**Folding battery-powered crop-spraying quadcopter, 40 L**

**Who and why**
- A rental firm hires these out by the day. Crews differ every time, handle them roughly, and drive them between fields in a pickup.
- The depot must turn a returned aircraft round quickly.

**Performance**
- Payload: 40 kg of liquid in a 40 L tank.
- Supply: 68.4 V nominal, to suit the fleet's chargers.
- Hover with a full tank, spray off: 11.3 kW.
- Flight time: 0.17 h per charge, on a sortie that starts full and ends empty.
- Full thrust: at least 1.8 times take-off weight.
- Spray: at least 20 L/min in total, adjustable in flight.
- Liquid on board shown to within 1 kg.
- Forward view for the pilot, obstacle warning, and return home on a lost link.

**Size and mass**
- Ready to fly without liquid: 50 kg at most. Battery: 15 kg at most.
- Rotors turning: within 3.1 x 3.1 m.
- Folded, blades on: within 1,600 x 950 x 1,000 mm.

**Use**
- One person folds it, fills it and changes the battery without tools.
- Clear filling opening: at least 110 mm.
- It must refuse to take off with an arm unsecured.
- It survives a landing with a full tank at twice its weight, carried by any two feet.
- It stands rain, dust, spray chemicals and a daily hose-down.
- The depot replaces a damaged blade, motor, arm or leg with hand tools within 30 minutes.

**Volume and maker**
- 2,000 a year.
- The maker assembles and flight-tests in house and has a small machine shop. Its suppliers cover plastics, composites, rubber, sheet metal, tube, castings, forgings, machining, printing, coatings, electronics and standard parts.

**Design reasoning**

**What the air and the ground ask**

I budget 43.5 kg for the aircraft with its battery. With 40 kg of liquid that is 83.5 kg, or 819 N, so each rotor hovers at 205 N. For the thrust reserve I size everything at 450 N a rotor, 2.2 times hover.

Rotor size follows from the power limit. A 1,092 mm rotor lifts 205 N at 2,270 rpm with 10.3 N m: 10.3 x 238 rad/s = 2.45 kW at the shaft. At 41 A a motor, plus 1.2 A for the electronics, the aircraft draws 165 A x 68.4 V = 11.3 kW. Hover power goes as one over diameter, so a 900 mm rotor would need 13.7 kW. Larger blades lengthen the folded package, so I stop at 1,092 for the budgeted mass.

Full thrust takes 3,300 rpm and 23 N m. I drive each hub directly with an outrunner kit of 11 N m rated and 24 N m peak; a reducer would be one more thing for a rental fleet to wear out. Two 15 x 28 x 7 bearings, 31 mm apart, carry the shaft. The motor's margins are small even at 43.5 kg, so it must give way to a stronger one, as told below.

**Getting past the tank**

A tank hung below the frame is the obvious layout. With a plan of 282 x 300 mm, 40 L is 470 mm deep. Over 240 mm of ground clearance that puts the frame's middle near 740 mm, and the folded front rotors stand 335 mm above it: 1,075 mm, too high for the pickup. So the tank drops through an open frame whose middle is at 546 mm, and its shoulders rest above the side beams. The battery stands behind it. The liquid's 40 kg, 65 mm ahead of the middle, pulls 26 N m against the battery's 22 N m.

The tank is rotomoulded HDPE with a 4.5 mm wall, which suits this shape at 2,000 a year. The process asks for generous radii, and its openings are cut afterwards. It sits on four load cells, which weigh the liquid, and four detent pins keep it there. Its filling opening is 130 mm.

**Two arms on each side**

The hinges on one side are 570 mm apart and each arm reaches about 750 mm, so the folded arms overlap. In one plane the tubes would meet at the frame's middle, so one pair of hinges would have to stand further out, and the package would grow wider. Instead the tubes lean 10.5 degrees out of the frame's plane, the front pair up and the rear pair down. The frame itself rises 9.5 degrees toward the tail, which brings the open arms within 5 degrees of level. Where folded tubes pass at the frame's middle, about 45 mm is left between them. Sprung clips on the beams hold them.

At full thrust the hinge carries 450 N x 0.75 m = 340 N m. Two bushes about 49 mm apart on a 16 mm hardened pin share it as a couple of 7 kN. The arm is a 50 x 2 mm carbon tube. Where it leaves its head it bears 450 x 660 / 3,480 mm3 = 85 MPa.

The front arms are the worst case for the lock, because their hinges lean with the frame and thrust tries to fold them. The thrust gives 45 N m about the pin and the rotor's torque another 23. On the lock's 46 mm lever that is about 1.5 kN. A plain locking pin would rattle once worn. I use an over-centre lever with a stud that disc springs load to 1.8 kN, so the head stays on its stop. A threaded sleeve resets it after wear, an index plunger catches the lever, and a switch that reads only a shut lever forbids arming.

**Frame and legs**

Side beams and crossbeams are 6063 extrusions, sawn, drilled and bolted, so a bent one can be replaced. A welded frame would be scrapped whole. The side beam's middle cell is the cable duct.

For the landing case, two feet share 1,638 N, 819 N each. That acts about 100 mm off the rear knee of the leg: 82 N m on 785 mm3 is 105 MPa in 28 x 1.5 mm 6061-T6 tube, which yields at about 240. At the screw hole just inside the rear socket it is about 115 MPa. Each leg is one tube with a single bend radius of 62 mm, so one former makes it. Crossbars stop the legs from splaying.

**Making the rest**

Hinge brackets, arm heads, levers, motor bases and bells, and leg sockets are die-cast A380. At 2,000 to 8,000 of each a year dies are worthwhile, and only seats, bores and threads are machined. The castings need draft and even walls. Leg tees, controller saddles, rails and stalks are moulded in PA6-GF30, the fairings in PC-ABS. Decks and the radar bracket are cut and bent sheet; pins are turned or headed.

The blades are also PA6-GF30, moulded round an aluminium eye, and fold on 10 mm shoulder screws. At 3,300 rpm each pulls 5.2 kN, 33 MPa in double shear.

**Spray and wiring**

A nozzle boom would have to fold as well. Two centrifugal atomizers under the rear motors need no boom, and the downwash carries the droplets. Two 12 L/min pumps under the tank feed them through 12 x 9 mm hose, and 10 x 7 in the arms.

The speed controllers' supply leads run inside the tubes, past the hinge pins and into the beams. The rear hoses cross their hinges in open loops. The power board carries the motors' current on two copper bars and is potted with its fuses. That keeps chemicals out, but a blown fuse means a new module.

I buy motor kits, bearings, speed controllers, pumps, atomizers, sensors and the 30 Ah pack. The pack slides down two funnelled rails onto a blade plug, and two pawls hold it.

**Building and mending**

The frame is bolted first, then electronics, tubs and legs. Each arm is hung on its pin and its lock set with a feeler; controller, motor and lamp follow. The tank, with its pumps, is lowered in and pinned. Covers, battery and blades close the job. A motor comes off with hexagon keys. A broken tube means a new arm, because it is bonded into its head.

**Against the brief**

The model that follows still lacks three things called for below: new blades, in material and length, stronger motors, and a limit on the plug's current. All three hold up its release.

- Payload, 40 kg in 40 L: the lift is met by calculation; the tank's volume is to be tested.
- Mass, 50 kg: not shown. I budget 43.5 kg, but my sum of the pieces comes nearer 47 kg, which would raise hover thrust to 213 N and leaves only 3 kg for what longer blades and stronger motors add. That is to be worked out, then the aircraft weighed.
- Battery, 15 kg: met, 13.5 kg.
- Rotors turning, 3.1 m square: met, about 2.75 x 2.56 m.
- Folded: met, about 1,450 x 840 x 880 mm. The atomizer discs then hang only some 50 mm above the ground, so rough loading and the ride in a pickup are to be tested.
- 68.4 V: met. 11.3 kW in hover: missed. At 43.5 kg it would be met by calculation, with no margin, but at 47 kg it is about 12 kW, so the rotors must grow past 1,092 x 12 / 11.3 = 1,160 mm, to 1,250, as the change itself adds mass. Both sizes above have room for that, but hover would then take 10.3 x 213 / 205 x 1,250 / 1,092 = 12.3 N m a motor, over the rated 11, so the motors must be stronger too. The longer blade's sections, its clearances when folded and the motor to match are to be worked out, then tested.
- Flight time, 0.17 h: at an estimated average of 140 A, 85% of 30 Ah lasts 0.18 h. The aircraft turns for home at 30% charge, after 0.15 h. Landing at 0.17 h leaves 21%, but at 47 kg, with about 150 A, only the last 15% until the rotors grow. To be tested.
- Thrust, 1.8 times weight: met by calculation for ten seconds, 2.2, or 2.1 at 47 kg, but full thrust needs the new blades, as soaked nylon flutters first. It draws 590 A, which the plug carries for only 10 s. So the flight controller must add up the seconds for which the pack reports more than the plug's lasting 300 A, and after ten hold the current there for the rest of the sortie; it doesn't do so yet. That would lift only about 1.4 times the weight at 47 kg; hover takes 165 A at 43.5 kg. Lasting thrust of 1.8 times takes about 175 x 1.8^1.5 = 420 A, so this stays open: plug, leads and motors must bear that, or the buyer must say whether ten seconds are enough.
- Spray, 20 L/min: pumps rated at 24, whose speed the spray controller sets in flight; flow through the hoses to be tested.
- Liquid to 1 kg: to be tested.
- View, obstacle warning, return home: camera, radar and positioning are fitted; to be tested.
- One person, no tools: lever, cap and pawls are worked by hand; to be tested.
- Filling opening, 110 mm: met, 130 mm.
- No take-off with an open lock: switches fitted; to be tested.
- Landing: the tube passes on paper; sockets and joints to be tested.
- Rain, chemicals, hosing: missed by the nylon blades, which can flutter at full thrust once soaked; the rest is to be tested.
- 30-minute repairs: to be tested.
- 2,000 a year: met by the processes chosen, except for the new blades, 16,000 a year, whose moulding is still to be settled.

My main worry is the blade. I estimate flutter at 3,700 rpm in moist nylon, against 3,300 at full thrust, but at about 3,150 in soaked nylon, which full thrust exceeds. Daily hosing will soak it, so the blade must be made of carbon fibre and epoxy, which water hardly softens. That costs more, and its flutter speed, its hold on the eye and the aluminium's corrosion beside carbon must be worked out anew. It must be spun before anyone flies it.

design.py (build123d, millimetres) builds the pieces and their assembly, and ends with product, the parts list, where each made piece names the folder of its shop programs. Its other words: bodies: what moves as one, the first standing still; joins: how the copies of a body hold; joints: a tree, each at 0 in the pose drawn; stops: copies that meet at the end of a range; loops: pins that close a linkage; cables: drawn only; order: each copy with the way it comes from, and how far; show: about six seconds of the product at work; yearly: how many are made in a year; spec: the ratings, loads, sizes and flows of such a product; drives: what moves each axis; tools: tool points with their payload; balances: it walks, flies, swims or balances; tolerances: datums, sizes and fits that matter, by piece. Part 1 of 5:

FILE: design.py
"""Folding 40 L spray quadcopter. The nose points to -y; the left side is +x."""

from collections import namedtuple
from functools import cache
from math import acos, atan2, cos, degrees, hypot, radians, sin, sqrt, tan, tanh

from build123d import *


def across(x0, x1, y0, y1):
    return [(x, y) for x in (x0, x1) for y in (y0, y1)]


# ---- Main sizes
FRAME_MIDDLE = (0, -5, 546)
FRAME_RISE = 9.5  # the frame climbs toward the tail
HINGE_X, HINGE_Y = 225, 285  # fold axes, from the frame's middle
ARM_SWEEP = 36  # open arm, from the x axis
ARM_TILT = 10.5  # tube against the frame's plane: front arms up, rear arms down
ARM_ROOT = 26  # fold axis to where the tube's axis crosses that plane
ARM_LENGTH = 734  # from there to the rotor axis
ARM_FOLD, ARM_GIVE = 118, 0.06  # and how far the lock drives the open arm onto its stop
ROTOR_R = 546  # 43 inch
ROTOR_AZIMUTH = (4, -56, -53, 5)  # front left, front right, rear left, rear right
DRAFT, SHUT_OFF = 1.5, 3.2  # on walls, and on edges along which the halves of a mould shut
PITCH = {3: 0.5, 4: 0.7, 5: 0.8, 6: 1, 8: 1.25}  # ISO metric coarse
CLEAR = {3: 3.4, 4: 4.5, 5: 5.5, 6: 6.6, 8: 8.4}
FRAME = Pos(FRAME_MIDDLE) * Rot(FRAME_RISE, 0, 0)
X, Y, Z = Vector(1, 0, 0), Vector(0, 1, 0), Vector(0, 0, 1)
CUT, KEEP, ASIDE = Mode.SUBTRACT, Mode.INTERSECT, Mode.PRIVATE
Hole = namedtuple("Hole", "at along d depth tap ream sink fine", defaults=(0, False, 0, 0))  # tap: depth of the thread; sink: countersink's diameter; fine: pitch, if not coarse

# ---- Nose: heights are from the floor, plans are the half at +x
SKIN, SKIN_R, SKIN_BLEND = 2.4, 1.2, 3  # the shells' wall; inside, the radius of its corners and the run of the blends in the tub's creases
NOSE_SEAM = 530
NOSE_PLAN = [(74, -495), (179, -397), (195.5, -364), (199, -168)]  # a narrow facet turns each front corner
NOSE_LEAN = 14  # the cover's rim band leans in
NOSE_RIDGES = [(64, 80), (68, 84), (74, 91), (82, 100), (90, 108), (96, 114)]  # the spine's edge and its foot, row by row
NOSE_FACETS = (152, 176, 215)  # creases of the shoulder
NOSE_ROWS = [(-520, 532, 522, 496, 486, 452), (-445, 574, 563, 541, 530, 500), (-370, 606, 595, 570, 558, 528),
             (-295, 626, 614, 589, 577, 550), (-220, 635, 623, 598, 587, 564), (-145, 637, 625, 600, 590, 570)]  # y; spine, foot, three creases
NOSE_LINES, NOSE_LINE_W, NOSE_LINE_DEEP = [((60, -466), (60, -274)), ((73, -384), (85, -286))], 2.4, 0.7  # grooves along the spine, in the frame's plan
NOSE_TANK_EDGE = [(87, -254), (157, -175), (300, -170), (300, 0)]
TUB_LEVELS = [(NOSE_SEAM, [*NOSE_PLAN[:3], (196, -298), (112, -262)]), (438, [(66, -459), (176, -372), (188.5, -349), (190, -298), (110, -262)]),
              (411, [(56, -424), (106, -399), (116, -382), (136, -312), (100, -266)])]
COVER_EDGE = 40  # height over the frame's plane at which the covers clear the brackets
CAMERA_RECESS = [(54.5, -43), (51, 10), (43, 16)]  # x and height over the frame's plane
CAMERA_FLOOR, CAMERA_Z, CAMERA_SCREW_X = -446, -17, 30
CAMERA_WALL = 3.3  # under the heads of the camera's screws
RADAR_BAY_X, RADAR_BAY_Y, RADAR_BAY_Z = 56, -378, -46
BAY_WALL_X, BAY_WALL_Y = 61.4, -372.6  # the bay's walls, inside and at their foot
NOSE_WELLS = [(128, -340, 72), (84, -425, 68)]  # x, y and height of the cover's screws
TUB_WELLS = [(165, 322), (70, 291)]  # screws into the beams
RADAR_SCREWS = [(-22, -390), (22, -390)]
AERIAL_AT = (85, -345)  # the radio's two aerials, on the tub's floor

# ---- Tail, in the frame's coordinates
TAIL_PLAN = [(194, 138), (197, 346), (132, 428)]
TAIL_RIM = COVER_EDGE - 0.2  # the tub ends a seam below the cover
TAIL_TOP = [(184, 147, 54), (174, 192, 80), (184, 300, 66), (152, 312, 82), (183, 339, 48), (124, 412, 50), (100, 372, 74), (100, 192, 84)]
TAIL_EDGE_R = 9
TAIL_FLOOR = [(183, 279), (183, 338), (121, 410)]
TAIL_DEPTH = -52
TAIL_WELLS = [(128, 345, 60), (60, 407, 42)]
ANTENNA_AT, ANTENNA_SEAT = (156, 289), 103

# ---- Tank: corner centres of its faceted parts, from the floor
TANK_R, TANK_WALL, TANK_TOP = 12, 4.5, 742  # standing full, the wall bears 3.5 MPa at most, and bulges 1.6 of the 5 to the battery and 2.5 of the 9 to the beams
SHOULDER_FRONT, SHOULDER_REAR = 598, 645
TANK_HEAD = [(76, -238, 610), (76, -238, 648), (56, -226, 682), (144, -130, 730), (186, -118, 708), (186, -118, 610), (186, -44, 610), (186, -44, 730)]  # a sloping deck, and a bevel round it
TANK_BACK = [(183, -70, 657), (188, 28, 657), (160, 64, 657), (136, 76, 657), (160, -70, 730), (183, -70, 712), (187, -36, 730), (188, 28, 730), (160, 64, 730), (136, 76, 730)]
TANK_HUMP = [(-136, -132, 726), (-14, -132, 726), (-156, 50, 726), (-58, 56, 727), (-4, 10, 726), (-104, -96, 742), (-120, 40, 740), (-60, 40, 742), (-30, -84, 748), (-30, -30, 748)]
TANK_BODY = [(129, -158, 664), (129, 44, 664), (114, 68, 664), (129, -158, 266), (100, -158, 252), (124, -100, 252), (129, 2, 277), (129, 44, 330), (114, 68, 330), (84, 40, 277)]
TANK_BELLY = [(74, -237, 614), (74, -237, 422), (129, -178, 614), (129, -178, 410), (129, -130, 398), (124, -130, 640)]
TANK_CHIN = [(119, -186, 416), (128, -175, 416), (128, -154, 368), (128, -154, 416)]  # blends the belly into the body
TANK_SPINE = [(128, 20, 662), (128, 20, 462), (113, 66, 464), (128, 79, 662), (128, 79, 486)]  # toward the battery
TANK_HAUNCHES = [[(126, y, z + up) for y in foot for up in (0, 14)] + [(140, y, z + 14) for y in ends]  # under the shoulders
                 for z, foot, ends in ((SHOULDER_FRONT, (-179, -46), (-156, -46)), (SHOULDER_REAR, (-50, 77), (-50, 64)))]
TANK_HAUNCHES += [[(181, -46, 645), (181, -32, 659), (181, -46, 659)], [(x, y, z) for x, y in ((126, -32), (140, -46)) for z in (614, 660)]]
TANK_PANELS = [[(-124, 360), (-24, 318), (-24, 298), (-118, 268)], [(-4, 506), (34, 512), (34, 362), (-4, 356)]]
TANK_PANEL_X = 132
TANK_BEAD = (15, 9)  # radius and depth: it stiffens each side along the beam
TANK_BANDS, BAND_R, BAND_DEEP = (257, 304), 3, 1.2  # grooves across the front
TANK_FLOOR, OUTLET_Y, OUTLET_BORE = 240, -125, 24
FILLER_AT, FILLER_TILT, FILLER_BORE = (106, -14), 11, 130
NECK_D, NECK_PITCH, NECK_TOP, NECK_THREAD = 145, 6, 49.5, 19  # M145 x 6, off in 3.1 turns; cut on the lathe, as the moulds don't unscrew
NECK_BORE, NECK_RELIEF, CAP_THREAD = (132, 137.4), (137.4, 12), (14, 22)  # bore under the thread and below it; the groove that the cap's thread runs on into; that thread, from the sealing face
GASKET_SEAT, GASKET_T, GASKET_SQUEEZE = (138, 1.5), 4.5, 1.2  # the gasket is of foam, which a hand can squeeze; as it sets, the cap can be turned 1.8 further down
CAP_D, CAP_HIGH, CAP_WALL, CAP_GRIPS, CAP_DISH, CAP_HUB, CAP_SPOKES = 178, 34, 3, 12, 6, 24, 4
VENT_HOLE, CAP_SLEEVE = 9, 2.3  # the sleeve is the wall behind the root of the thread: 1 MPa of hoop stress at 20 N m
FILLER = Plane(origin=(*FILLER_AT, TANK_TOP), x_dir=(cos(radians(FILLER_TILT)), 0, -sin(radians(FILLER_TILT))), z_dir=(sin(radians(FILLER_TILT)), 0, cos(radians(FILLER_TILT))))
METER_BOSSES = [(-42, 356), (42, 356)]  # x and height on the rear wall
TANK_FRONT, TANK_REAR = TANK_BODY[0][1] - TANK_R, TANK_BODY[2][1] + TANK_R
SENSOR_BOSS, SENSOR_DROP, SENSOR_GLAND = (112, 320), 37, (8, 55)
TEE_BOSSES, BOX_BOSSES = [(-30, 2), (30, 2)], [(-62, -220), (26, -220)]  # x and y under the floor and under the belly

# ---- Frame, in its own coordinates
BEAM_IN, BEAM_OUT, BEAM_H, BEAM_WALL, BEAM_END = 150, 180, 50, 4, 345
BEAM_X, BEAM_W, BEAM_TOP = (BEAM_IN + BEAM_OUT) / 2, BEAM_OUT - BEAM_IN, BEAM_H / 2
BEAM_WEB, CABLE_CELL, CABLE_PORT = 1.6, 25, 24
BEAM_FLANGE, CROSS_WALL, BEAM_TAP = 6, 4, (4, 9.5, 7.6)  # the walls that screws go into; their M4 holes
CROSS_W = 40
PORTS = across(-13, 13, -18, 18)  # screw ports of the crossbeams
CROSS_TOP_X, DECK_SCREW_X, DECK_SCREW_Z = 39, 45, 3
CELL_Y, CELL_SCREWS, CELL_FOOT, CELL_PIN = (-100, 40), 22, 8, 14  # load cells
RISER_R, RISER_NOTCH = 1.4, (12, 1.5)  # the rear cells' risers: inside radius, and the notches that drain them and keep the gate's scar off the beam
SEAT_D, SEAT_T, SEAT_DEEP, SEAT_MOUTH = 39.5, 4, 21, 31  # the tank's seats on them, with their funnels
SEAT_PLAY = (2.2, 0.8)  # on the button, across and lengthwise: load spreads the seats by 0.55 a side, creep by as much again and 30 K by 0.7
TANK_PIN, TANK_PIN_GRIP, TANK_PIN_Z, BUTTON_EYE, CELL_BODY = 5, 40, 8, 9.5, 14  # a detent pin ties each seat to its button; it hangs free in the button's eye, so that it carries no weight
CELL_HIGH = (SHOULDER_FRONT - SEAT_T - FRAME_MIDDLE[2] - CELL_Y[0] * sin(radians(FRAME_RISE))) / cos(radians(FRAME_RISE)) - BEAM_TOP
CLIP_Y = {"upper": 38, "lower": -108}
CLIP_SCREWS, CLIP_FOOT, CLIP_HALF = (-18, -5), 7, 9
CLIP_RING, CLIP_BORE, CLIP_THROAT = 70, 52, 43  # each jaw gives 3.5 mm to let the tube by
RAIL_Y, RAIL_Z, RAIL_SCREWS, RAIL_FLANGE, RAIL_DEEP, RAIL_GROOVE = 151, (450, 650), 19, 4, 14, 14.6  # from the floor
RAIL_FUNNEL, RAIL_PEGS, PEG_D, TONGUE_PLAY = (5, 22), 17, 6, (0.4, 0.2)  # flare a side and its length; pegs over and under the screws; play across and lengthwise
RAIL_R = 1.7  # at the roots of the rail's walls, and on the edges of the pack's tongues
LATCH_Z, LATCH_W, PAWL_TRAVEL, PAWL_BITE, PAWL_BACK = (616, 628), 11, 4, 3.2, 130  # the rails' windows, and the pack's pawls
COUPLING_Y = 166
BATTERY_X, BATTERY_Y, BATTERY_Z, PLUG_TOP = 135, (96, 224), (400, 712), 655  # from the floor
PLUG_BLADE, PLUG_HIGH, PLUG_PLAY = (-29, 29, 264, 278), 25, 0.2  # the plug's tongue, which pilots the pack's socket
CONTACTS = {"Battery contact": (16.5, 18), "Battery data contact": (3, 3)}  # x and width of the strips, which stand on both faces of the tongue
CONTACT_H, CONTACT_T, CONTACT_SEAT, CONTACT_BITE, CONTACT_Z = 22, 0.4, 0.8, 0.3, PLUG_TOP + 2
# Centred, each power strip presses with 23 N. With the tongue against one wall of the socket the far strips keep 8 N, and the near ones press with 38 N at 390 MPa
DECK_X, DECK_Y, DECK_Z, DECK_FLANGE, SHEET, SHEET_R = 110, 90, -18, 12, 3, 3
BOARD_Y, BOARD_T, STANDOFF = -50, 1.6, 8
POWER_BOARD, POWER_HOLES, POWER_HOLE_D = (200, 80), across(-94, 94, -30, 34), 7
TRAY_WALL, TRAY_GAP, TRAY_POST, TRAY_HIGH, RESIN_OVER = 2, 1, 12, 19, 3  # the power board lies on posts in a tray, and resin covers it, its fuses and its busbars
TRAY_POST_D, TRAY_SPIGOT = 9, 6.4  # the spigots stand in the board's holes, with room for the tray's shrinkage
HUB_BOARD, HUB_HOLES = (102, 72), across(-45, 45, -30, 30)
RADAR_BEND, RADAR_KNEE, RADAR_LEG, RADAR_HOLES = 70, -402, 74, [(-22, 60), (22, 60)]
RADAR_W, RADAR_H, RADAR_T, RADAR_PLATE, GROMMET_HOLE = 110, 102, 22, (32, 22.5), 16

# ---- Landing gear: corners of the left leg's centre line, from the floor
LEG_D, LEG_WALL, LEG_BEND_R, LEG_SPLAY = 28, 1.5, 62, 8  # bend radius
LEG_TOP_X, LEG_TOP_Y = 157, 226  # under the side beam, in the frame
FOOT_D, FOOT_LONG = 42, 28
LEG_KNEES = [(-343, 143), (405, 264)]  # y and z where the straight shanks end
LEG_SKID = [(236, -318, FOOT_D / 2), (237, -201, FOOT_D / 2), (226, -110, 101), (233, 184, 101), (253, 268, FOOT_D / 2), (259, 398, FOOT_D / 2)]
SOCKET_LONG, SOCKET_FLOOR, SOCKET_FLANGE, SOCKET_BOLT_X, SOCKET_BOLTS, SOCKET_SCREWS = 96, 28, 9.6, 160, 36, (62, 82)
SOCKET_WEB, SOCKET_WEB_TURN = [(-20, 50, 3), (SOCKET_LONG - 1, 29, 1.4)], 25  # the front sockets' inboard web: place along the socket, reach and half thickness; degrees toward the nose
BAR_D, BAR_WALL, BAR_END, BAR_DOWN = 22, 1.5, 16, (287, 303)  # crossbars: how far down each shank
TEE_BOLTS = [(0, 0, 18.5), (40, 0, 16)]  # through the leg and the bar: place and height of the bosses

# ---- Arm hinge. Bracket: x outward from the fold axis. Head and lock: x along the open arm.
BRACKET_BACK, BRACKET_PLATE, BRACKET_PAD = BEAM_OUT - HINGE_X, 6, 8.5  # the pad lies under the four bolts
BRACKET_ROOM, BRACKET_FILLETS = 18.5, (5, 14, 7.5)  # half width between the walls that tie the ears together; radii in their corners, outside them and at the ears' tips
BRACKET_ARCHES = {-1: [(-22, 20), (-30, 12)], 1: [(-25, 13), (-35.8, 7)]}  # the walls' edges sweep up into the ears: x at the ear and its radius, x in the middle and its half length; the deep one lets the hose by
BRACKET_CORES = [(-21, 21, 30.4, 34.4, 6), (-21, 21, -34.4, -30.4, 6), (-25, -21.2, -27, 27, 6), (20.4, 24.2, -28, 28, 1.6)]  # slots in the back, under the roots of ears and walls, and their depths
BRACKET_DOWEL, DOWEL_D, DOWEL_PRESS = (-45, -18), 6, 0.03  # takes the arm's twist into the beam
KNUCKLE, KNUCKLE_IN, EAR_TOP, EAR_R = 30, (20.9, 22.4), 39, 23  # half heights of the head, of the room between its ears (at the bushes, and at their roots), and of the bracket
EAR_FLARE, THRUST_FACE, EAR_CROWN, EAR_FILLET = 6, 15, (12.5, 18), 3  # degrees by which the bracket's ears widen; how far behind the pin they are milled; radius and slope at which the head's ears fall away; at their roots
# At full thrust the ears bear 4.4 and 6.8 kN with 97 MPa at most, at the bores, and in hover 46; the blends see 80. A380 yields at 160 and endures 70
HINGE_PIN, HINGE_PIN_HEAD, KNEE_PIN, LUG_PIN, PIN_PLAY = 16, 21, 12, 8, 0.04
BUSH_WALL, HINGE_BUSH, HINGE_WASHER = 1, (HINGE_PIN, 12, 24), (6.6, 22, 2)  # ISO 3547 flanged bush: bore, length, flange; ISO 7094 washer
LEVER_PIVOT = (0, -44)
LOCK_CRANK, LOCK_STUD, LEVER_LIE, LOCK_PAST = 107, 75, 1.5, 2.5  # degrees that the shut lever leans toward the tube, and stands past dead centre
LOCK_SPAN = LOCK_CRANK * cos(radians(LOCK_PAST)) - sqrt(LOCK_STUD ** 2 - (LOCK_CRANK * sin(radians(LOCK_PAST))) ** 2)
LOCK_LUG = tuple((Pos(*LEVER_PIVOT) * Rot(0, 0, LEVER_LIE - LOCK_PAST) * Pos(LOCK_SPAN, 0)).position)[:2]
LEVER_TOE = (91, 97)  # along the arm: the shut lever lands on the head's rim
STOP_FACE = [(21, -10), (22.6, -54)]
STUD_FLATS, STUD_NECK, STUD_HEXAGON, STUD_THREAD = 8, (6, 12), 6, 7  # the neck passes between the prongs of the head's fork
STUD_SCREW, SLEEVE_LONG, JAM_NUT_T = (5, 18), 30, 2.7  # the sleeve turns on the stud's M5 end, 0.13 a flat and 2 either way, and a nut locks it
LUG_SEAT, KNEE_SEAT = (3, 7), (4.7, 14)  # flats on the cross pins: distance from the axis, and length
LOCK_SPRING = (6.2, 12.5, 13.05)  # eighteen DIN 2093 discs, 14.4 free and 12.6 solid: they press with 1.8 kN, and with the 1.55 that full thrust asks up to 13.27
# The sleeve is set, when new and after wear, so that a 1.25 feeler fits under the knee screw's head with the lock shut
KNEE_SCREW = (6, 25, 5, 9.5, 10, 4.5)  # ISO 7379: shoulder and its length, thread and its length, head and its height
LEVER_IN, LEVER_OUT, LEVER_BACK, LEVER_END = 8.9, 12.6, -10.5, 142
CATCH_AT, CATCH_HOLE, CATCH_SEAT = (80, -2.5), 5.1, 21.1  # in the lever: the catch drops into its upper hole, the switch faces a magnet in the lower
CATCH_D, CATCH_THREAD, CATCH_PIN, CATCH_TRAVEL = 8, 7, 4, 4  # M8 x 1
TUBE_D, TUBE_WALL, TUBE_START, TUBE_PAST = 50, 2, 4, 53  # start: in the head; past: beyond the rotor axis
HEAD_LONG, HEAD_SCREW, HEAD_PAD, HEAD_RIM, HEAD_SINK = 74, 34, 30.5, 30, 0.8
HEAD_END_R = 6  # rounds the socket's closed end, which the hose passes when the arm is folded
TUBE = Plane((ARM_ROOT, 0, 0), Y, (cos(radians(ARM_TILT)), 0, sin(radians(ARM_TILT))))

# ---- Arm end: x outward along the tube, z up the rotor axis
MOUNT_X, MOUNT_TOP, SPLIT = (-50, 47), 32, 1
MOUNT_CLAMPS, MOTOR_SCREWS = across(-41, 38, -34, 34), across(-16, 16, -34, 34)
MOUNT_DOWEL_X, MOUNT_PILOT, LEAD_HOLE_D = 22, 3, 24  # the dowel clocks motor and mount on the tube; the pilot stands in the base's bore
CAP_PAD, STALK_SCREWS, HOSE_HOLE, HOSE_X = -38, across(-21, 27, -18, 18), (14, 30), 23
ESC_X, ESC_W, ESC_Z, BAND_X, BAND_W, BAND_Y, LEAD_HOLE_X = (-190, -63), 62, (29, 62), (-161, -107), 14, 33, -78
ESC_FINS, ESC_LID, LID_SCREWS = (6.8, 7, 2.6), (-121, 3), across(-115, -70, -26.5, 26.5)  # pitch, height and thickness of the fins; end and thickness of the cover over the terminals
PHASE_TAIL, PHASE_PITCH = (-68, 12, 32, 41), 8  # the winding's ends are potted in a stiff tail, 3 under the bell, that reaches into the controller: its end, half width, underside and top
POST_X, POST_PITCH, POST_Z, LUG_T, LUG_LONG, LUG_BARREL = -109, 13, 39, 1.1, 16, 6.7  # M4 terminal posts, and DIN 46234 lugs for 10 mm2
MOTOR_D, BELL_Z, BASE_D, AIR_INLETS = 116, (44, 90), 100, [(37, 0), (0, 37), (0, -37)]
BELL_FILLET = 6  # between the bell's hub and its crown, which the rotor bends to and fro in forward flight
STATOR_D, STATOR_BORE, STATOR_Z, MAGNET_D, MAGNET_Z = 105, 36, (52, 74), 112, (50, 76)
SHAFT_D, BEARING_D, BEARING_W, BEARING_Z = 15, 28, 7, (42, 73)  # 6902
BEARING_SEATS, LARGE_WASHER = (BEARING_D - 0.02, BEARING_D + 0.02), 1.6  # the lower bearing is pressed in; the upper slides on its wave washer
WAVE_WASHER = (23, 27.6, 0.3, 1.4)  # inside, outside, sheet and working height
WAVE_SEAT = BEARING_Z[1] - WAVE_WASHER[3]
HUB_SCREWS, BLADE_PIVOT, CLAMP_SEAT, STRAP_T = across(-13, 13, -15, 15), 44, 102, 4
ROOT_D, ROOT_T, EYE_D, EYE_LONG, EYE_TAPER = 48.6, 13.6, 22, 14, (0.4, 4)  # the blade's root is moulded round an aluminium eye, whose tapered ends key it
# At 3300 rpm the nylon round the eye bears 60 MPa at most, with no bond counted, and in hover 28; moist, it breaks at 100 and endures 35
ROOT_SLOTS, SLOT_W, SLOT_DRAFT, ROOT_WEB = [(3.6, 14.4), (10.8, 9.2), (17.2, 0)], 2.6, 1.5, 2.4  # six slots core each face of the root, along the load: y, and x where they start; the outer two join round the eye
BLADE_SCREW = (10, 25, 8, 8, 16, 4)  # shoulder screw, as KNEE_SCREW; the shoulder is fitted in clamp and strap, and bears a blade's 5.2 kN in double shear
BLADE_BUSH, BLADE_SPRING, SPRING_GAP = (BLADE_SCREW[0], 7, 18), (10.2, 20, 0.5, 1.15), 1.6  # DIN 2093 C: inside, outside, sheet and free height
# Two discs stand rim to rim, 2.3 free and 1 solid: they press with 220 N, and take up 0.6 either way. The bushes end 2 apart in the eye
EYE_BORE = BLADE_SCREW[0] + 2 * BUSH_WALL - DOWEL_PRESS
ROOT_Z = CLAMP_SEAT + SPRING_GAP + BUSH_WALL + EYE_LONG / 2
CLAMP_TOP = ROOT_Z + EYE_LONG / 2 + BUSH_WALL
SHOULDER_SEAT, SHOULDER_FIT = CLAMP_TOP + STRAP_T - BLADE_SCREW[1], BLADE_SCREW[0] + 0.03
SHOULDER_PLACE = 0.05  # position tolerance of both shoulder screws' seats, in clamp and strap
CLAMP_PLAN = [(BLADE_PIVOT + 13, -13, 11), (BLADE_PIVOT + 13, 13, 11), (20, 22, 8), (-20, 22, 8), (-BLADE_PIVOT - 13, 13, 11), (-BLADE_PIVOT - 13, -13, 11), (-20, -22, 8), (20, -22, 8)]
CLAMP_RIB_X, CLAMP_RIB_Y, CLAMP_STOCK = 19.4, HUB_SCREWS[1][1], 0.4  # the ribs under the strap, whose ends stop the blades; stock on the milled seats
BLADE_FOLD = (-91.1, 91.2)  # back and forward, to the clamp's ribs
# radius, leading edge, trailing edge, thickness, angle. A rotor lifts 205 N at 2270 rpm with 10.3 N m, and 450 N at 3300 rpm with 23 N m.
# The sections are as thick as the mould allows, and full toward the nose, which keeps flutter above 3700 rpm in moist nylon
ROOT_ROWS = [(BLADE_PIVOT, ROOT_D / 2, -ROOT_D / 2, ROOT_T, 0), (60, 24.3, -24.3, 12.9, 1), (76, 24.7, -28, 11.2, 6), (92, 25.5, -37.5, 8.8, 13), (110, 26.5, -48.5, 6.5, 19), (130, 27.5, -54, 5.9, 21.5)]
WING_ROWS = [ROOT_ROWS[-1], (200, 28, -54, 6.1, 19.5), (270, 25, -45, 6.1, 16.5), (350, 21, -35, 6.1, 14), (430, 16, -27, 5.4, 11.5), (495, 11, -22, 4.2, 10), (ROTOR_R, 4, -19, 2.8, 9)]
BLADE_SECTION = {0: (0, 0), 0.04: (0.58, 0.52), 0.15: (0.97, 0.95), 0.35: (1, 1), 0.65: (1, 0.67), 0.85: (0.97, 0.24), 0.96: (0.58, 0.06), 1: (0, 0)}  # along the chord: share of the thickness, at the root and in the wing
BLADE_CAMBER, WING_BLEND, BLADE_CONE = 0.05, 24, 1  # of the chord; length over which the root blends into the wing; degrees by which the blade rises, so that its pull relieves the root of its lift; its droop at rest is left out
LENS_SKIRT, LENS_FLUTES, LENS_BEADS = 5.5, (-6, 0, 6), (4, 3)  # ribs down the prism; the ring of beads in the middle, and their size
LENS_R = 1.2  # in its inside corners
LENS_D, LENS_HIGH, LAMP_D, LAMP_SCREWS = 55, 15, 40, [(-14, 0), (14, 0)]

# ---- Spray system
STALK_END, STALK_D, STALK_SCREW_Z, STALK_SILL = -204, 27, -197, -72  # down the rotor axis
HEAD_D, HEAD_Z, DISC_D, DISC_Z, DISC_TEETH, DISC_SHAFT = 46, (-268, -190), 83, -294, 48, 6
HEAD_RINGS, NUT_D, NUT_RIBS = (6, 10.5, 15), 48, 18  # cooling grooves of the atomizer; the ribbed union nuts of the pump tee
COLLAR_R, PORT_X, PORT_Z, PORT_THREAD, VALVE_LONG = 16.7, HEAD_D / 2 + 10, HEAD_Z[0] + 52, 13.16, 40  # G1/4
OUTLET_THREAD, OUTLET_LONG, OUTLET_FLANGE, OUTLET_RELIEF = 33.25, 18, (46, 3.5), (30, 7)  # G1
OUTLET_GASKET_T, OUTLET_SQUEEZE, TEE_TOP = 2, 0.3, TANK_FLOOR - 5  # the union nut draws the gasket on the spigot's end, and stays clear of the flange
TEE_SEAT = TANK_FLOOR - OUTLET_LONG - OUTLET_GASKET_T + OUTLET_SQUEEZE
PUMP_Y, PUMP_Z, PUMP_FACE, PUMP_END, PUMP_THREAD = -30, 218, 46, 146, 26.44  # G3/4
METER_BOSS, METER_PITCH, METER_BORE_Z = 13, 29, -4
COUPLING_AT, COUPLING_RISE, COUPLING_HALF = (29, 0, -33), 36, 21
HOSE_D, ARM_HOSE_D, HOSE_GRIP, PUMP_PORT, METER_PORT = 12, 10, 14, 46, 32  # outside diameters of the polyurethane hoses, 12 x 9 under the tank and 10 x 7 in the arms; depth and mouths of the push-in sockets

MAIN_D, POWER_D, FEED_D, SIGNAL_D, THIN_D, CABLE_BEND = 9, 6, 5, 4, 2.5, 3.5  # bend radius in diameters
POLE_Y, POLE_GAP, BATTERY_POLE_X, MOTOR_POLES_X = 10, 20, 14, (54, 82)  # the heavy poles stand in two rows, each on its busbar
BUSBAR, BATTERY_POLE, MOTOR_POLE = (180, 14, 3), 8.4, 7  # the bar, and its holes, in which the shanks of tapped M8 posts and of the bullets are soldered
POWER_PLUGS = {"battery +": (BATTERY_POLE_X, POLE_Y - POLE_GAP / 2), "battery -": (-BATTERY_POLE_X, POLE_Y + POLE_GAP / 2),
               **{f"{end} {name} motor": (side * x, POLE_Y) for end, x in zip(("front", "rear"), MOTOR_POLES_X) for name, side in (("left", -1), ("right", 1))},
               "left atomizer": (-76, -30), "right atomizer": (76, -30), "rear left signal": (-56, -31), "rear right signal": (56, -31), "rear left lock": (-40, -31), "rear right lock": (40, -31),
               "trunk": (-20, -30), "battery data": (0, -31), "feed": (20, -31)}
FUSE_PITCH, FUSE_BODY = 38, (32.7, 7)
POWER_FUSES = [(-80, -12, 1), (72, -12, -1), (15, -20.5, -1), (20, -12, -1), (23, -20.5, 1)]  # under the board: where each one's branch leaves, and which way it lies from there
POWER_PARTS = {"C1": (-54, 33, 13, 11, 12.5), "C2": (54, 33, 13, 11, 12.5), "D1": (-34, 34, 9.6, 6.4, 2.6), "R1": (-30, -20, 3, 1.6, 0.8), "R2": (-30, -17, 3, 1.6, 0.8), "R3": (34, 34, 7.4, 3.6, 1.5)}  # place and size
M8_SOCKET, M12_SOCKET = (10, 10, 12), (14, 14, 15)  # bodies of the round sockets; no two leads with unlike pins have the same plug
PLUG_ROOMS = {"battery +": (0, 15, 15), "battery -": (0, 15, 15), "motor": (0, 11, POLE_GAP + 11), **dict.fromkeys(("atomizer", "feed"), (-1.1, 13, 12)),
              **dict.fromkeys(("trunk", "lock"), (0, *M8_SOCKET[:2]))}  # offset and size of the sockets, by their names' ends
NARROW_ROOM, PIN_TAIL = (-1.2, 8.6, 11.2), 2  # of the other sockets; the pins under the board
HUB_PLUGS = {"weighing box": (0, 27), "tank": (-28, 27), "locks": (30, 27), "feed": (-18, 13), "power module": (-38, 3), "flight controller": (38, 3),
             "front right signal": (-42, -14), "front right lock": (-26, -14), "trunk": (0, -14), "front left lock": (26, -14), "front left signal": (42, -14),
             "receiver": (-32, -28), "camera": (-11, -28), "radar": (12, -28), "position module": (33, -28)}
LANE_X, INNER_LANE_X, OUTER_LANE_X = 166.6, 158.5, 171  # in the side beams, past the leg bolts and through the grommets


# ---- Features
def outline(points, r=0):
    """A sketched polygon; its corners are rounded by r, or by a point's third number."""
    points = [(p[0], p[1], p[2] if len(p) > 2 else r) for p in points]
    if sum(a[0] * b[1] - b[0] * a[1] for a, b in zip(points, [*points[1:], points[0]])) < 0:
        points = points[::-1]
    corners = [rounded(Vector(a[:2]), Vector(b[:2]), Vector(c[:2]), b[2]) for a, b, c in neighbours(points)]
    edges = []
    for arc, following in zip(corners, [*corners[1:], corners[0]]):
        if arc[0] != arc[2]:
            edges.append(Edge.make_three_point_arc(*arc))
        edges.append(Edge.make_line(arc[2], following[0]))
    face = Face(Wire(edges))
    face.corners = points
    return face


def neighbours(points):
    return zip([points[-1], *points], points, [*points[1:], points[0]])


def rounded(a, b, c, r):
    """Start, middle and end of the arc of radius r in the corner b."""
    u, v = (a - b).normalized(), (c - b).normalized()
    half = radians(u.get_angle(v)) / 2
    return (b + u * (r / tan(half)), b + (u + v).normalized() * (r / sin(half) - r), b + v * (r / tan(half))) if r else (b, b, b)


def oblong(x0, x1, y0, y1, r=0):
    return outline([(x0, y0), (x1, y0), (x1, y1), (x0, y1)], r)


def stripe(start, end, wide):
    half = Z.cross(Vector(end) - Vector(start)).normalized() * (wide / 2)
    return outline([tuple(p)[:2] for p in (Vector(start) - half, Vector(end) - half, Vector(end) + half, Vector(start) + half)])


def disc(d, x=0, y=0):
    with BuildSketch() as sketch:
        with Locations((x, y)):
            Circle(d / 2)
    return sketch.face()


def hexagon(flats):
    with BuildSketch() as sketch:
        RegularPolygon(flats / 2, 6, major_radius=False)
    return sketch.face()


def both_sides(half):
    """A closed outline from its half at +x."""
    return [*half, *[(-p[0], *p[1:]) for p in half[::-1] if p[0]]]


def inset(points, by):
    """An anticlockwise polygon with each side moved inward; corner radii follow."""
    moved = []
    for a, b, c in neighbours(points):
        u, v = Vector(b[0] - a[0], b[1] - a[1]).normalized(), Vector(c[0] - b[0], c[1] - b[1]).normalized()
        radius = [r and max(r - by * (1 if u.cross(v).Z > 0 else -1), 0.2) for r in b[2:]]
        moved.append((b[0] - by * (u.Y + v.Y) / (1 + u.dot(v)), b[1] + by * (u.X + v.X) / (1 + u.dot(v)), *radius))
    return moved


def pad(sketch, start, end, draft=0, on=Plane.XY, mode=Mode.ADD):
    """Extrudes a sketch between two heights over a plane; with draft, an outline narrows toward the end."""
    if draft:
        narrow = outline(inset(sketch.corners, abs(end - start) * tan(radians(draft))))
        return loft([on.offset(start) * sketch, on.offset(end) * narrow], ruled=True, mode=mode)
    return extrude(on.offset(min(start, end)) * sketch, abs(end - start), on.z_dir, mode=mode)


def pattern(features, count, first=0, mode=Mode.ADD):
    """Repeats features evenly about z."""
    with PolarLocations(0, count, first):
        add(features, mode=mode)


def turn(profile, on=Plane.XY, mode=Mode.ADD):
    """Revolves a profile of (radius, height) about the plane's normal."""
    return revolve(on * (Plane.XZ * outline(profile)), Axis(on.origin, on.z_dir), mode=mode)


def ring(inner, outer, start, end, on=Plane.XY, mode=Mode.ADD):
    return turn([(inner / 2, start), (outer / 2, start), (outer / 2, end), (inner / 2, end)], on, mode)


def cone(d, start, end, draft=DRAFT, at=(0, 0), on=Plane.XY, mode=Mode.ADD):
    """A boss or core pin, d across at its start."""
    return turn([(0, start), (d / 2, start), (d / 2 - abs(end - start) * tan(radians(draft)), end), (0, end)], on.shift_origin(on.from_local_coords((*at, 0))), mode)


def fillet_new(part, r):
    """Rounds the edges along which the last feature meets the part."""
    fillet(part.edges(Select.NEW), r)


def fillet_end(part, end, r, axis=Axis.Z):
    """Rounds the edges of the part's lowest (0) or highest (-1) face."""
    fillet(part.edges().group_by(axis)[end], r)


def facing(origin, normal):
    return Plane(origin=origin, z_dir=normal)


def drill_size(hole):
    return round(hole.d - (hole.fine or PITCH[hole.d]), 1) if hole.tap else hole.d


def drill(holes):
    """Drilled holes with their points, threads and countersinks."""
    cuts = []
    for h in holes:
        r = drill_size(h) / 2
        mouth = [(h.sink / 2, -2), (h.sink / 2, 0), (h.d / 2, (h.sink - h.d) / 2)] if h.sink else [(h.d / 2, 0)]
        thread = [(h.d / 2, h.tap), (r, h.tap)] if h.tap else []
        cuts.append(turn([(0, mouth[0][1]), *mouth, *thread, (r, h.depth), (0, h.depth + r * tan(radians(31)))], facing(h.at, h.along), ASIDE))
    add(cuts, mode=CUT)


def tapped(at, along, d, thread):
    return Hole(at, along, d, thread + 3 * PITCH[d], thread)


def faceted(corners, r):
    """A body of flat facets with edges of radius r round these corner centres."""
    with BuildPart() as body:
        ConvexPolyhedron(corners)
        offset(amount=r, kind=Kind.ARC)
    return body.part


def mirrored(corners):
    return [(s * x, y, z) for x, y, z in corners for s in ((1, -1) if x else (1,))]


def spot(place, x=0, y=0, z=0):
    return (place * Pos(x, y, z)).position


def way(place, direction):
    return spot(place, *direction) - place.position


# ---- Nose and tail. They are drawn in the frame's coordinates, and leave their moulds square to it.
LEVEL = Plane(FRAME.inverse())  # the floor, seen from the frame


@cache
def nose_vault(depth, r=0):
    """The nose cover's body, or what lies this deep under its skin; r rounds the crease over the rim band."""
    sections = []
    for k, ((y, spine, foot, *creases), (edge, run)) in enumerate(zip(NOSE_ROWS, NOSE_RIDGES)):
        before, after = NOSE_ROWS[max(k - 1, 0)], NOSE_ROWS[min(k + 1, len(NOSE_ROWS) - 1)]
        slope = (after[1] - before[1]) / (after[0] - before[0])
        half = [(NOSE_FACETS[2], 400), *list(zip(NOSE_FACETS, creases))[::-1], (run, foot), (edge, spine)]
        points = inset(both_sides(half), depth * hypot(1, slope))
        sections.append(LEVEL * (Plane.XZ.offset(-y) * outline(points, 12)))
    rim = inset(both_sides(NOSE_PLAN), depth)
    with BuildPart() as body:
        loft(sections)
        bands = [LEVEL.offset(NOSE_SEAM + rise) * outline(inset(rim, rise * tan(radians(NOSE_LEAN))), 14 - depth) for rise in (-20, 130)]
        loft(bands, ruled=True, mode=KEEP)
        if r:
            fillet([edge for edge in body.edges(Select.NEW) if spot(FRAME, *edge.center()).Z > NOSE_SEAM - 15], r)
    return body.part


@cache
def below_nose_seam():
    seam = [spot(FRAME.inverse(), 0, y, NOSE_SEAM) for y in (-700, -300)]
    knee = seam[0].Y + (seam[1].Y - seam[0].Y) * (COVER_EDGE - seam[0].Z) / (seam[1].Z - seam[0].Z)
    with BuildPart() as space:
        pad(outline([(seam[0].Y, seam[0].Z), (knee, COVER_EDGE), (0, COVER_EDGE), (0, -300), (seam[0].Y, -300)]), -300, 300, on=Plane.YZ)
    return space.part


@cache
def nose_tank_room():
    with BuildPart() as space:
        pad(outline(both_sides(NOSE_TANK_EDGE)), 400, 800, on=LEVEL)
    return space.part


def cover_room(wells, vault):
    """The hollow of a cover. Screw bosses hang into it, cored up to the skin."""
    with BuildPart() as room:
        add(vault)
        for x, y, z in mirrored(wells):
            cone(8, z, z + 60, -0.6, (x, y), mode=CUT)
            fillet_new(room, SKIN_R)
            add(cone(3.6, z, z + 60, 0.55, (x, y), mode=ASIDE) & vault)
    return room.part


def nose_groove(line):
    with BuildPart() as groove:
        pad(outline([corner[:2] for corner in stripe(*line, NOSE_LINE_W).corners], NOSE_LINE_W / 2 - 0.1), COVER_EDGE + 20, 160)
        add(nose_vault(NOSE_LINE_DEEP), mode=CUT)
        fillet_new(groove, SKIN / 4)
    return groove.part


@cache
def make_nose_cover():
    with BuildPart() as cover:
        add(nose_vault(0))
        add(cover_room(NOSE_WELLS, nose_vault(SKIN, 2 * SKIN_R)), mode=CUT)
        for line in NOSE_LINES:
            groove = nose_groove([(-x, y) for x, y in line])
            add([groove, groove.mirror(Plane.YZ)], mode=CUT)
        add(below_nose_seam(), mode=CUT)
        add(nose_tank_room(), mode=CUT)
    return cover.part


def tub_levels(depth):
    """Height and plan of the nose tub over its rim, at its chine and at its floor, this deep under its skin."""
    (top, rim), (chine, waist), (bottom, floor) = TUB_LEVELS
    above = [(a[0] + (a[0] - b[0]) / 4, a[1] + (a[1] - b[1]) / 4) for a, b in zip(rim, waist)]
    levels = [(top + (top - chine) / 4, above, depth), (chine + depth / 2, waist, depth * 1.2), (bottom + depth, floor, depth / 2)]
    return [(z, inset(both_sides(plan), by)) for z, plan, by in levels]


def tub_sections(levels, depth):
    return [LEVEL.offset(z) * outline(plan, 14 - depth) for z, plan in levels]


def between(a, b, share):
    """The level this far from one to another."""
    return a[0] + (b[0] - a[0]) * share, [(p[0] + (q[0] - p[0]) * share, p[1] + (q[1] - p[1]) * share) for p, q in zip(a[1], b[1])]


@cache
def radar_bay(depth):
    with BuildPart() as bay:
        pad(oblong(-RADAR_BAY_X - 3 - depth, RADAR_BAY_X + 3 + depth, -560, RADAR_BAY_Y + 3 + depth, 6 + depth), -140, RADAR_BAY_Z + depth, 2)
        if not depth:
            fillet_end(bay, -1, SKIN_R)
    return bay.part


@cache
def nose_tub_body(depth):
    with BuildPart() as body:
        loft(tub_sections(tub_levels(depth), depth), ruled=True)
        add(radar_bay(depth), mode=CUT)
    return body.part


@cache
def camera_recess():
    """What the slide forms: the camera's recess, its screw holes and its cable hole."""
    with BuildPart() as recess:
        loft([Plane.XZ.offset(-CAMERA_FLOOR + out) * outline(inset(both_sides(CAMERA_RECESS), -out / 20), 4) for out in (0, 120)], ruled=True)
        fillet_end(recess, -1, SKIN_R, Axis.Y)
        for x, d in ((-CAMERA_SCREW_X, CLEAR[3]), (0, 12), (CAMERA_SCREW_X, CLEAR[3])):
            pad(disc(d, x, CAMERA_Z), -CAMERA_FLOOR + 1, -CAMERA_FLOOR - 5, on=Plane.XZ)
    return recess.part


def frame_room(end):
    """Where the beams and brackets pass through a tub; end is -1 at the nose."""
    with BuildPart() as room:
        pad(oblong(-300, 300, 0, end * (HINGE_Y + CROSS_W / 2)), -BEAM_TOP - 0.5, 120, -SHUT_OFF)
        for side in (1, -1):
            for x, z in ((BEAM_IN - 1, -BEAM_TOP - 0.6), (BEAM_OUT - 1.8, -COVER_EDGE)):
                pad(oblong(side * x, side * 300, 0, end * (BEAM_END + 2.5 + (z + COVER_EDGE) * tan(radians(SHUT_OFF)))), z, 120, -SHUT_OFF)
    return room.part


def tub_wells(wells, end):
    """x, y and top of each screw well."""
    return mirrored([*wells, *[(x, end * y, -BEAM_H / 2) for x, y in TUB_WELLS]])


def well_cones(wells, depth):
    with BuildPart() as cones:
        for x, y, z in wells:
            top, r = z - depth * 1.25, 7 - 0.85 * depth
            turn([(0, top), (r, top, depth / 3), (r + (top + 100) * tan(radians(0.7)), -100), (0, -100)], Plane((x, y, 0), Y, Z))
    return cones.part


def stand_wells(room, wells):
    """Leaves them standing in a tub's hollow, with a fillet at each root."""
    for well in wells:
        add(well_cones([well], 0), mode=CUT)
        fillet_new(room, SKIN_R)


def sink_wells(wells):
    add(well_cones(wells, 0) & pad(disc(1000), -BEAM_TOP - 1, 100, mode=ASIDE))  # they rise to the beams, and past the rim to the cover's bosses
    add(well_cones(wells, SKIN), mode=CUT)
    for x, y, z in wells:
        pad(disc(CLEAR[4], x, y), z - 4, z, mode=CUT)


def bay_walls():
    """What stands in the nose tub's hollow over the radar bay and behind the camera's recess."""
    roof, back, lean = RADAR_BAY_Z + SKIN, CAMERA_FLOOR + CAMERA_WALL + 0.3, 3.5
    with BuildPart() as walls:
        pad(oblong(-BAY_WALL_X, BAY_WALL_X, -560, BAY_WALL_Y, 6 + SKIN), -100, 30, lean)
        pad(outline([(back, roof, SKIN_R), (-300, roof), (-300, 40), (back - 1, 40)]), -80, 80, on=Plane.YZ, mode=CUT)
        pad(outline(both_sides([(80, -110), (80, -7), (44.6, 19.6, 7)])), 300, 570, on=Plane.XZ, mode=KEEP)
    return walls.part


def nose_tub_room():
    top, chine, floor = tub_levels(SKIN)
    steep, shallow = SKIN_BLEND / (top[0] - chine[0]), SKIN_BLEND / 2 / (chine[0] - floor[0])
    creases = [(between(chine, top, steep), chine, between(chine, floor, shallow)), (between(floor, chine, shallow), floor, (floor[0], inset(floor[1], SKIN_BLEND)))]
    with BuildPart() as room:
        last = top
        for start, crease, end in creases:
            loft(tub_sections([last, start], SKIN), ruled=True)
            loft(tub_sections([start, between(crease, between(start, end, 0.5), 0.5), end], SKIN))
            last = end
        add(bay_walls(), mode=CUT)
        fillet_new(room, SKIN_R)
        stand_wells(room, tub_wells(NOSE_WELLS, -1))
        for at in RADAR_SCREWS:
            cone(9, RADAR_BAY_Z + 1, RADAR_BAY_Z + 14, 1, at, mode=CUT)
            fillet_new(room, SKIN_R)
    return room.part


@cache
def make_nose_tub():
    with BuildPart() as tub:
        add(nose_tub_body(0))
        add(nose_tub_room(), mode=CUT)
        add(below_nose_seam(), mode=KEEP)
        add(frame_room(-1), mode=CUT)
        add(camera_recess(), mode=CUT)
        sink_wells(tub_wells(NOSE_WELLS, -1))
        for at in RADAR_SCREWS:
            cone(3.6, RADAR_BAY_Z, RADAR_BAY_Z + 12, 0.6, at, mode=CUT)
        pad(disc(GROMMET_HOLE + 5, 0, RADAR_SCREWS[0][1]), RADAR_BAY_Z - 1, RADAR_BAY_Z + SKIN + 1, mode=CUT)  # clears the radar lead's grommet
        pad(disc(6, 0, -340), -100, -60, mode=CUT)  # drain
    return tub.part


@cache
def tail_vault(depth):
    foot = [(x, y, COVER_EDGE - 10) for x, y in inset(both_sides(TAIL_PLAN), TAIL_EDGE_R - 1)]
    with BuildPart() as body:
        add(faceted([*foot, *mirrored(TAIL_TOP)], TAIL_EDGE_R - depth))
        for side in (1, -1):
            top, r = ANTENNA_SEAT - depth, 23 - depth
            turn([(0, top), (r, top, depth / 2), (r + (top - 60) * tan(radians(3)), 60), (0, 60)], Plane.XY.shift_origin((side * ANTENNA_AT[0], ANTENNA_AT[1], 0)))
            if not depth:
                fillet_new(body, SKIN_R)
    return body.part


@cache
def tail_battery_room():
    with BuildPart() as space:
        pad(outline(both_sides([(BEAM_IN + 4, 60), (BEAM_IN + 2, 205), (BATTERY_X + 3, BATTERY_Y[1] + 6), (56, BATTERY_Y[1] + 8), (52, 298)]), 4), 450, 800, on=LEVEL)
    return space.part

@cache
def make_tail_cover():
    with BuildPart() as cover:
        add(tail_vault(0))
        add(cover_room(TAIL_WELLS, tail_vault(SKIN)), mode=CUT)
        pad(oblong(-300, 300, 0, 500), -50, COVER_EDGE, mode=CUT)
        add(tail_battery_room(), mode=CUT)
        for side in (1, -1):
            pad(disc(12.2, side * ANTENNA_AT[0], ANTENNA_AT[1]), ANTENNA_SEAT - 5, ANTENNA_SEAT + 1, mode=CUT)
    return cover.part


@cache
def tail_tub_body(depth):
    rim = [(TAIL_PLAN[1][0] - 1, TAIL_FLOOR[0][1] - 4), *TAIL_PLAN[1:]]
    with BuildPart() as body:
        loft([Plane.XY.offset(z) * outline(inset(both_sides(plan), depth), 10 - depth) for z, plan in ((TAIL_RIM + depth, rim), (TAIL_DEPTH + depth, TAIL_FLOOR))], ruled=True)
    return body.part


def tail_tub_room():
    with BuildPart() as room:
        add(tail_tub_body(SKIN))
        fillet_end(room, 0, 2 * SKIN_R)
        stand_wells(room, tub_wells(TAIL_WELLS, 1))
    return room.part


@cache
def make_tail_tub():
    with BuildPart() as tub:
        add(tail_tub_body(0))
        add(tail_tub_room(), mode=CUT)
        add(frame_room(1), mode=CUT)
        sink_wells(tub_wells(TAIL_WELLS, 1))
        pad(disc(6, 0, 320), TAIL_DEPTH - 1, TAIL_DEPTH + SKIN + 1, mode=CUT)  # drain
    return tub.part


# ---- Tank
@cache
def tank_body(depth):
    with BuildPart() as body:
        for corners in (mirrored(TANK_HEAD), mirrored(TANK_BACK), TANK_HUMP, mirrored(TANK_BODY), mirrored(TANK_BELLY), mirrored(TANK_CHIN), mirrored(TANK_SPINE), *map(mirrored, TANK_HAUNCHES)):
            add(faceted(corners, TANK_R - depth))
        for panel in TANK_PANELS:
            add(faceted(mirrored([(TANK_PANEL_X, y, z) for y, z in panel]), TANK_R - depth))
        for side in (1, -1):
            pad(disc(2 * (TANK_BEAD[0] + depth), side * (TANK_BODY[0][0] + TANK_R + TANK_BEAD[0] - TANK_BEAD[1])), -250, 250, on=Plane(FRAME * Plane.XZ.location), mode=CUT)
        for z in TANK_BANDS:
            pad(disc(2 * (BAND_R + depth), TANK_FRONT + BAND_DEEP - BAND_R, z), -150, 150, on=Plane.YZ, mode=CUT)
    return body.part


@cache
def make_tank():
    with BuildPart() as tank:
        add(tank_body(0))
        add(tank_body(TANK_WALL), mode=CUT)
        pad(disc(FILLER_BORE, *FILLER_AT), TANK_TOP - 7, TANK_TOP + 1, mode=CUT)
        pad(disc(OUTLET_BORE, 0, OUTLET_Y), TANK_FLOOR - 1, TANK_FLOOR + 6, mode=CUT)
    return tank.part


def tank_underside(a, b, x, y):
    """A place on the facet between two corners; z stands off the tank, and y runs forward."""
    along = Vector(0, b[1] - a[1], b[2] - a[2]).normalized()
    return Plane(Vector(x, y, a[2] + (y - a[1]) * along.Z / along.Y) + along.cross(X) * TANK_R, X, along.cross(X))


def tee_seat(x, y):
    return tank_underside(TANK_BODY[5], TANK_BODY[9], x, y)


def box_seat(x, y):
    return tank_underside(TANK_BELLY[1], TANK_BELLY[4], x, y)


def tank_roof():
    """The tank's top, seen from the filler neck."""
    return Plane(FILLER.location.inverse() * Pos(*FILLER_AT, TANK_TOP))


def neck_moulding():
    """It leaves stock for the lathe on its end and round its thread."""
    r, shoulder, top, (narrow, wide) = NECK_D / 2, NECK_TOP - NECK_THREAD - NECK_RELIEF[1], NECK_TOP + 0.5, (d / 2 for d in NECK_BORE)
    with BuildPart() as neck:
        turn([(0, -20), (r + 0.9, -20), (r + 0.45, shoulder), (r + 0.15, top), (0, top)])
        turn([(0, 0), (r + 6, 0), (r + 5.6, 1.5), (r + 2, 3), (r - 3, 6), (0, 6)], tank_roof())  # flange, which blends into the roof
        pad(disc(300), 0, -60, on=tank_roof(), mode=CUT)
        turn([(0, -20), (wide + 0.5, -20), (wide, shoulder - 6), (narrow + 0.3, shoulder - 1), (narrow, top), (0, top)], mode=CUT)
    return neck.part


def make_filler_neck():
    r, root, end = NECK_D / 2, NECK_RELIEF[0] / 2, NECK_TOP - NECK_THREAD
    with BuildPart() as neck:
        add(neck_moulding())
        turn([(0, NECK_TOP), (r, NECK_TOP), (r, end), (root, end), (root, end - NECK_RELIEF[1]), (r + 3, end - NECK_RELIEF[1]), (r + 3, NECK_TOP + 1), (0, NECK_TOP + 1)], mode=CUT)
    return neck.part


def cap_body(bore, ledge):
    """Drawn with its sealing face on z = 0."""
    r, skirt, sleeve = CAP_D / 2, CAP_WALL - CAP_HIGH, -CAP_THREAD[1]
    with BuildPart() as cap:
        turn([(VENT_HOLE / 2, -CAP_WALL), (CAP_HUB - 3, -CAP_WALL), (CAP_HUB - 2, -CAP_DISH - CAP_WALL), (50, -CAP_DISH - CAP_WALL), (56, 0), (GASKET_SEAT[0] / 2, 0), *ledge, (bore / 2, sleeve), (NECK_D / 2 + CAP_SLEEVE, sleeve), (NECK_D / 2 + CAP_SLEEVE + 0.2, 0), (r - 8, 0, 3), (r - 3.6, -7),
              (r - 3, skirt), (r, skirt), (r - 0.6, -5.5), (r - 6.5, CAP_WALL, 4), (54, CAP_WALL, 2), (48, -CAP_DISH), (CAP_HUB + 1, -CAP_DISH), (CAP_HUB, 0), (VENT_HOLE / 2, 0)])
        pattern(pad(oblong(r - 2, r + 2.2, -9, 9, 1.5), skirt, -7, 1, mode=ASIDE), CAP_GRIPS)
        pattern(pad(oblong(CAP_HUB - 1, 53, -1.3, 1.3), -CAP_DISH - 0.5, -1, 2, mode=ASIDE), CAP_SPOKES, 45)
    return cap.part


def make_filler_cap():
    return cap_body(NECK_D, [(d / 2, -GASKET_SEAT[1]) for d in (GASKET_SEAT[0], NECK_D)])


# ---- Frame
def rail_screws():
    """Where a battery rail's screws enter the side beam: y and z in the frame."""
    level = spot(FRAME, 0, (RAIL_Y - FRAME_MIDDLE[1]) / cos(radians(FRAME_RISE))).Z
    return level, [tuple(spot(FRAME.inverse(), 0, RAIL_Y + side * RAIL_SCREWS, level))[1:] for side in (-1, 1)]


def side_beam_holes(side):
    outer, inner = side * BEAM_W / 2, -side * BEAM_W / 2
    holes = []
    for end in (-1, 1):
        holes += [Hole((outer, end * HINGE_Y + y, z), (-side, 0, 0), CLEAR[6], BEAM_W + 1) for y, z in PORTS]
        holes += [Hole((outer, end * (HINGE_Y - BRACKET_DOWEL[0]), -side * end * BRACKET_DOWEL[1]), (-side, 0, 0), DOWEL_D + 0.03, 9, ream=True)]
        holes += [Hole((outer, end * HINGE_Y, 0), (-side, 0, 0), CABLE_PORT, BEAM_WALL + 1.5)]
        holes += [Hole((side * (SOCKET_BOLT_X - BEAM_X), end * LEG_TOP_Y + y, BEAM_TOP), (0, 0, -1), CLEAR[6], BEAM_H + 1) for y in (-SOCKET_BOLTS, SOCKET_BOLTS)]
    holes += [Hole((0, y, -BEAM_TOP), (0, 0, 1), *BEAM_TAP) for y in (-TUB_WELLS[0][1], TUB_WELLS[0][1], COUPLING_Y)]
    holes += [Hole((0, y + dy, BEAM_TOP), (0, 0, -1), *BEAM_TAP) for y in CELL_Y for dy in (-CELL_SCREWS, CELL_SCREWS)]
    holes += [Hole((outer, CLIP_Y[which], up * z), (-side, 0, 0), *BEAM_TAP) for which, up in (("upper", 1), ("lower", -1)) for z in CLIP_SCREWS]
    level, screws = rail_screws()
    holes += [Hole((inner, *tuple(spot(FRAME.inverse(), 0, RAIL_Y, level + up))[1:]), (side, 0, 0), PEG_D, 3.6) for up in (-RAIL_PEGS, RAIL_PEGS)]
    return holes + [Hole((inner, y, z), (side, 0, 0), *BEAM_TAP) for y, z in screws]


def side_beam_section():
    x, chord, z, web = BEAM_W / 2 - BEAM_WALL, BEAM_W / 2 - BEAM_FLANGE, BEAM_TOP - BEAM_FLANGE, CABLE_CELL / 2 + BEAM_WEB
    cells = [oblong(-chord, chord, -z, -web, 1), oblong(-x, x, -CABLE_CELL / 2, CABLE_CELL / 2, 1), oblong(-chord, chord, web, z, 1)]
    return oblong(-BEAM_W / 2, BEAM_W / 2, -BEAM_TOP, BEAM_TOP, 2), cells


def side_beam(side):
    skin, cells = side_beam_section()
    with BuildPart() as beam:
        pad(skin, -BEAM_END, BEAM_END, on=Plane.XZ)
        for cell in cells:
            pad(cell, -BEAM_END, BEAM_END, on=Plane.XZ, mode=CUT)
        drill(side_beam_holes(side))
    return beam.part


def make_left_side_beam():
    return side_beam(1)


def make_right_side_beam():
    return side_beam(-1)


def crossbeam_section():
    y, z = CROSS_W / 2 - CROSS_WALL, BEAM_TOP - BEAM_FLANGE
    room = both_sides([(7, -z), (7, -12), (y, -12), (y, 12), (7, 12), (7, z)])
    return oblong(-CROSS_W / 2, CROSS_W / 2, -BEAM_TOP, BEAM_TOP, 2), [outline(room, 1.5), *[disc(5, *at) for at in PORTS]]


def crossbeam_holes():
    """Drawn as the front one."""
    holes = [Hole((side * BEAM_IN, y, z), (-side, 0, 0), 6, 24, 19) for side in (1, -1) for y, z in PORTS]
    for side in (1, -1):
        holes += [Hole((side * TUB_WELLS[1][0], HINGE_Y - TUB_WELLS[1][1], -BEAM_TOP), (0, 0, 1), *BEAM_TAP), Hole((side * CROSS_TOP_X, 0, BEAM_TOP), (0, 0, -1), *BEAM_TAP),
                  Hole((side * DECK_SCREW_X, -CROSS_W / 2, DECK_SCREW_Z), (0, 1, 0), *BEAM_TAP)]
    return holes


def make_crossbeam():
    skin, voids = crossbeam_section()
    with BuildPart() as beam:
        pad(skin, -BEAM_IN, BEAM_IN, on=Plane.YZ)
        drill(crossbeam_holes())
        for void in voids:
            pad(void, -BEAM_IN, BEAM_IN, on=Plane.YZ, mode=CUT)
    return beam.part


def make_beam_grommet():
    x, z = BEAM_W / 2 - BEAM_WALL, CABLE_CELL / 2
    with BuildPart() as grommet:
        pad(oblong(-x - 3, x + 3, -z - 2.5, z + 2.5, 2), 0, 2)
        pad(oblong(-x - 0.3, x + 0.3, -z - 0.3, z + 0.3, 1.3), 0, -8, 0.5)
        pad(oblong(1.3 - x, x - 1.3, 1.5 - z, z - 1.5, 1.5), -8, 2, mode=CUT)
    return grommet.part


def clip_centre(which):
    """Where the folded tube crosses the clip: out from the beam, and away from the frame's plane."""
    splay = radians(90 + ARM_SWEEP - ARM_FOLD)
    run = HINGE_Y + abs(CLIP_Y[which])
    return HINGE_X - BEAM_OUT + run * tan(splay), (run / cos(splay) - ARM_ROOT) * tan(radians(ARM_TILT))


def clip_holes():
    return [Hole((CLIP_FOOT + 1, 0, z), (-1, 0, 0), CLEAR[4], CLIP_FOOT + 2) for z in CLIP_SCREWS]


def arm_clip(which):
    x, z = clip_centre(which)
    strut = [(0, 4), (x - 6, z - 31), (x - 29, z + 13), (12, BEAM_TOP), (0, BEAM_TOP)]
    mouth = [(x, z - CLIP_THROAT / 2), (x + 15, z - CLIP_THROAT / 2), (x + 40, z - 36), (x + 40, z + 36), (x + 15, z + CLIP_THROAT / 2), (x, z + CLIP_THROAT / 2)]
    root, eye = Vector(6, 16), (Vector(strut[1]) + Vector(strut[2])) / 2
    ribs = [stripe(root + aside, eye + aside, 2.6) for aside in (Z.cross(eye - root).normalized() * by for by in (-4.4, 4.4))]
    with BuildPart() as clip:
        for side in (1, -1):
            pad(outline([(-2, -24), (CLIP_FOOT, -24), (CLIP_FOOT, 5, 2), *strut[1:4], (-2, BEAM_TOP)]), 0, side * CLIP_HALF, 1, Plane.XZ)
            cone(CLIP_RING, 0, side * CLIP_HALF, 1, (x, z), Plane.XZ)
        for side in (1, -1):
            pocket = pad(outline(inset(strut, 5), 1), side * CLIP_HALF, side * 2.5, 2, Plane.XZ, ASIDE)
            left = [cone(CLIP_RING - 1, side * 2, side * 12, 2, (x, z), Plane.XZ, ASIDE), *[pad(rib, side * 2, side * 10, 2, Plane.XZ, ASIDE) for rib in ribs]]
            add(pocket - left, mode=CUT)
            cone(CLIP_BORE, 0, side * 10, -16, (x, z), Plane.XZ, CUT)
            pad(outline(mouth), 0, side * 10, -16, Plane.XZ, CUT)
        pad(oblong(-30, 30, -30, 30), 0, -5, on=Plane.YZ, mode=CUT)
        drill(clip_holes())
    return clip.part


def make_upper_arm_clip():
    return arm_clip("upper")


def make_lower_arm_clip():
    return arm_clip("lower")


def riser_height():
    return (SHOULDER_REAR - SHOULDER_FRONT - (CELL_Y[1] - CELL_Y[0]) * sin(radians(FRAME_RISE))) / cos(radians(FRAME_RISE))


def cell_top(side, end):
    return spot(FRAME, side * BEAM_X, CELL_Y[end], BEAM_TOP + CELL_HIGH + end * riser_height())
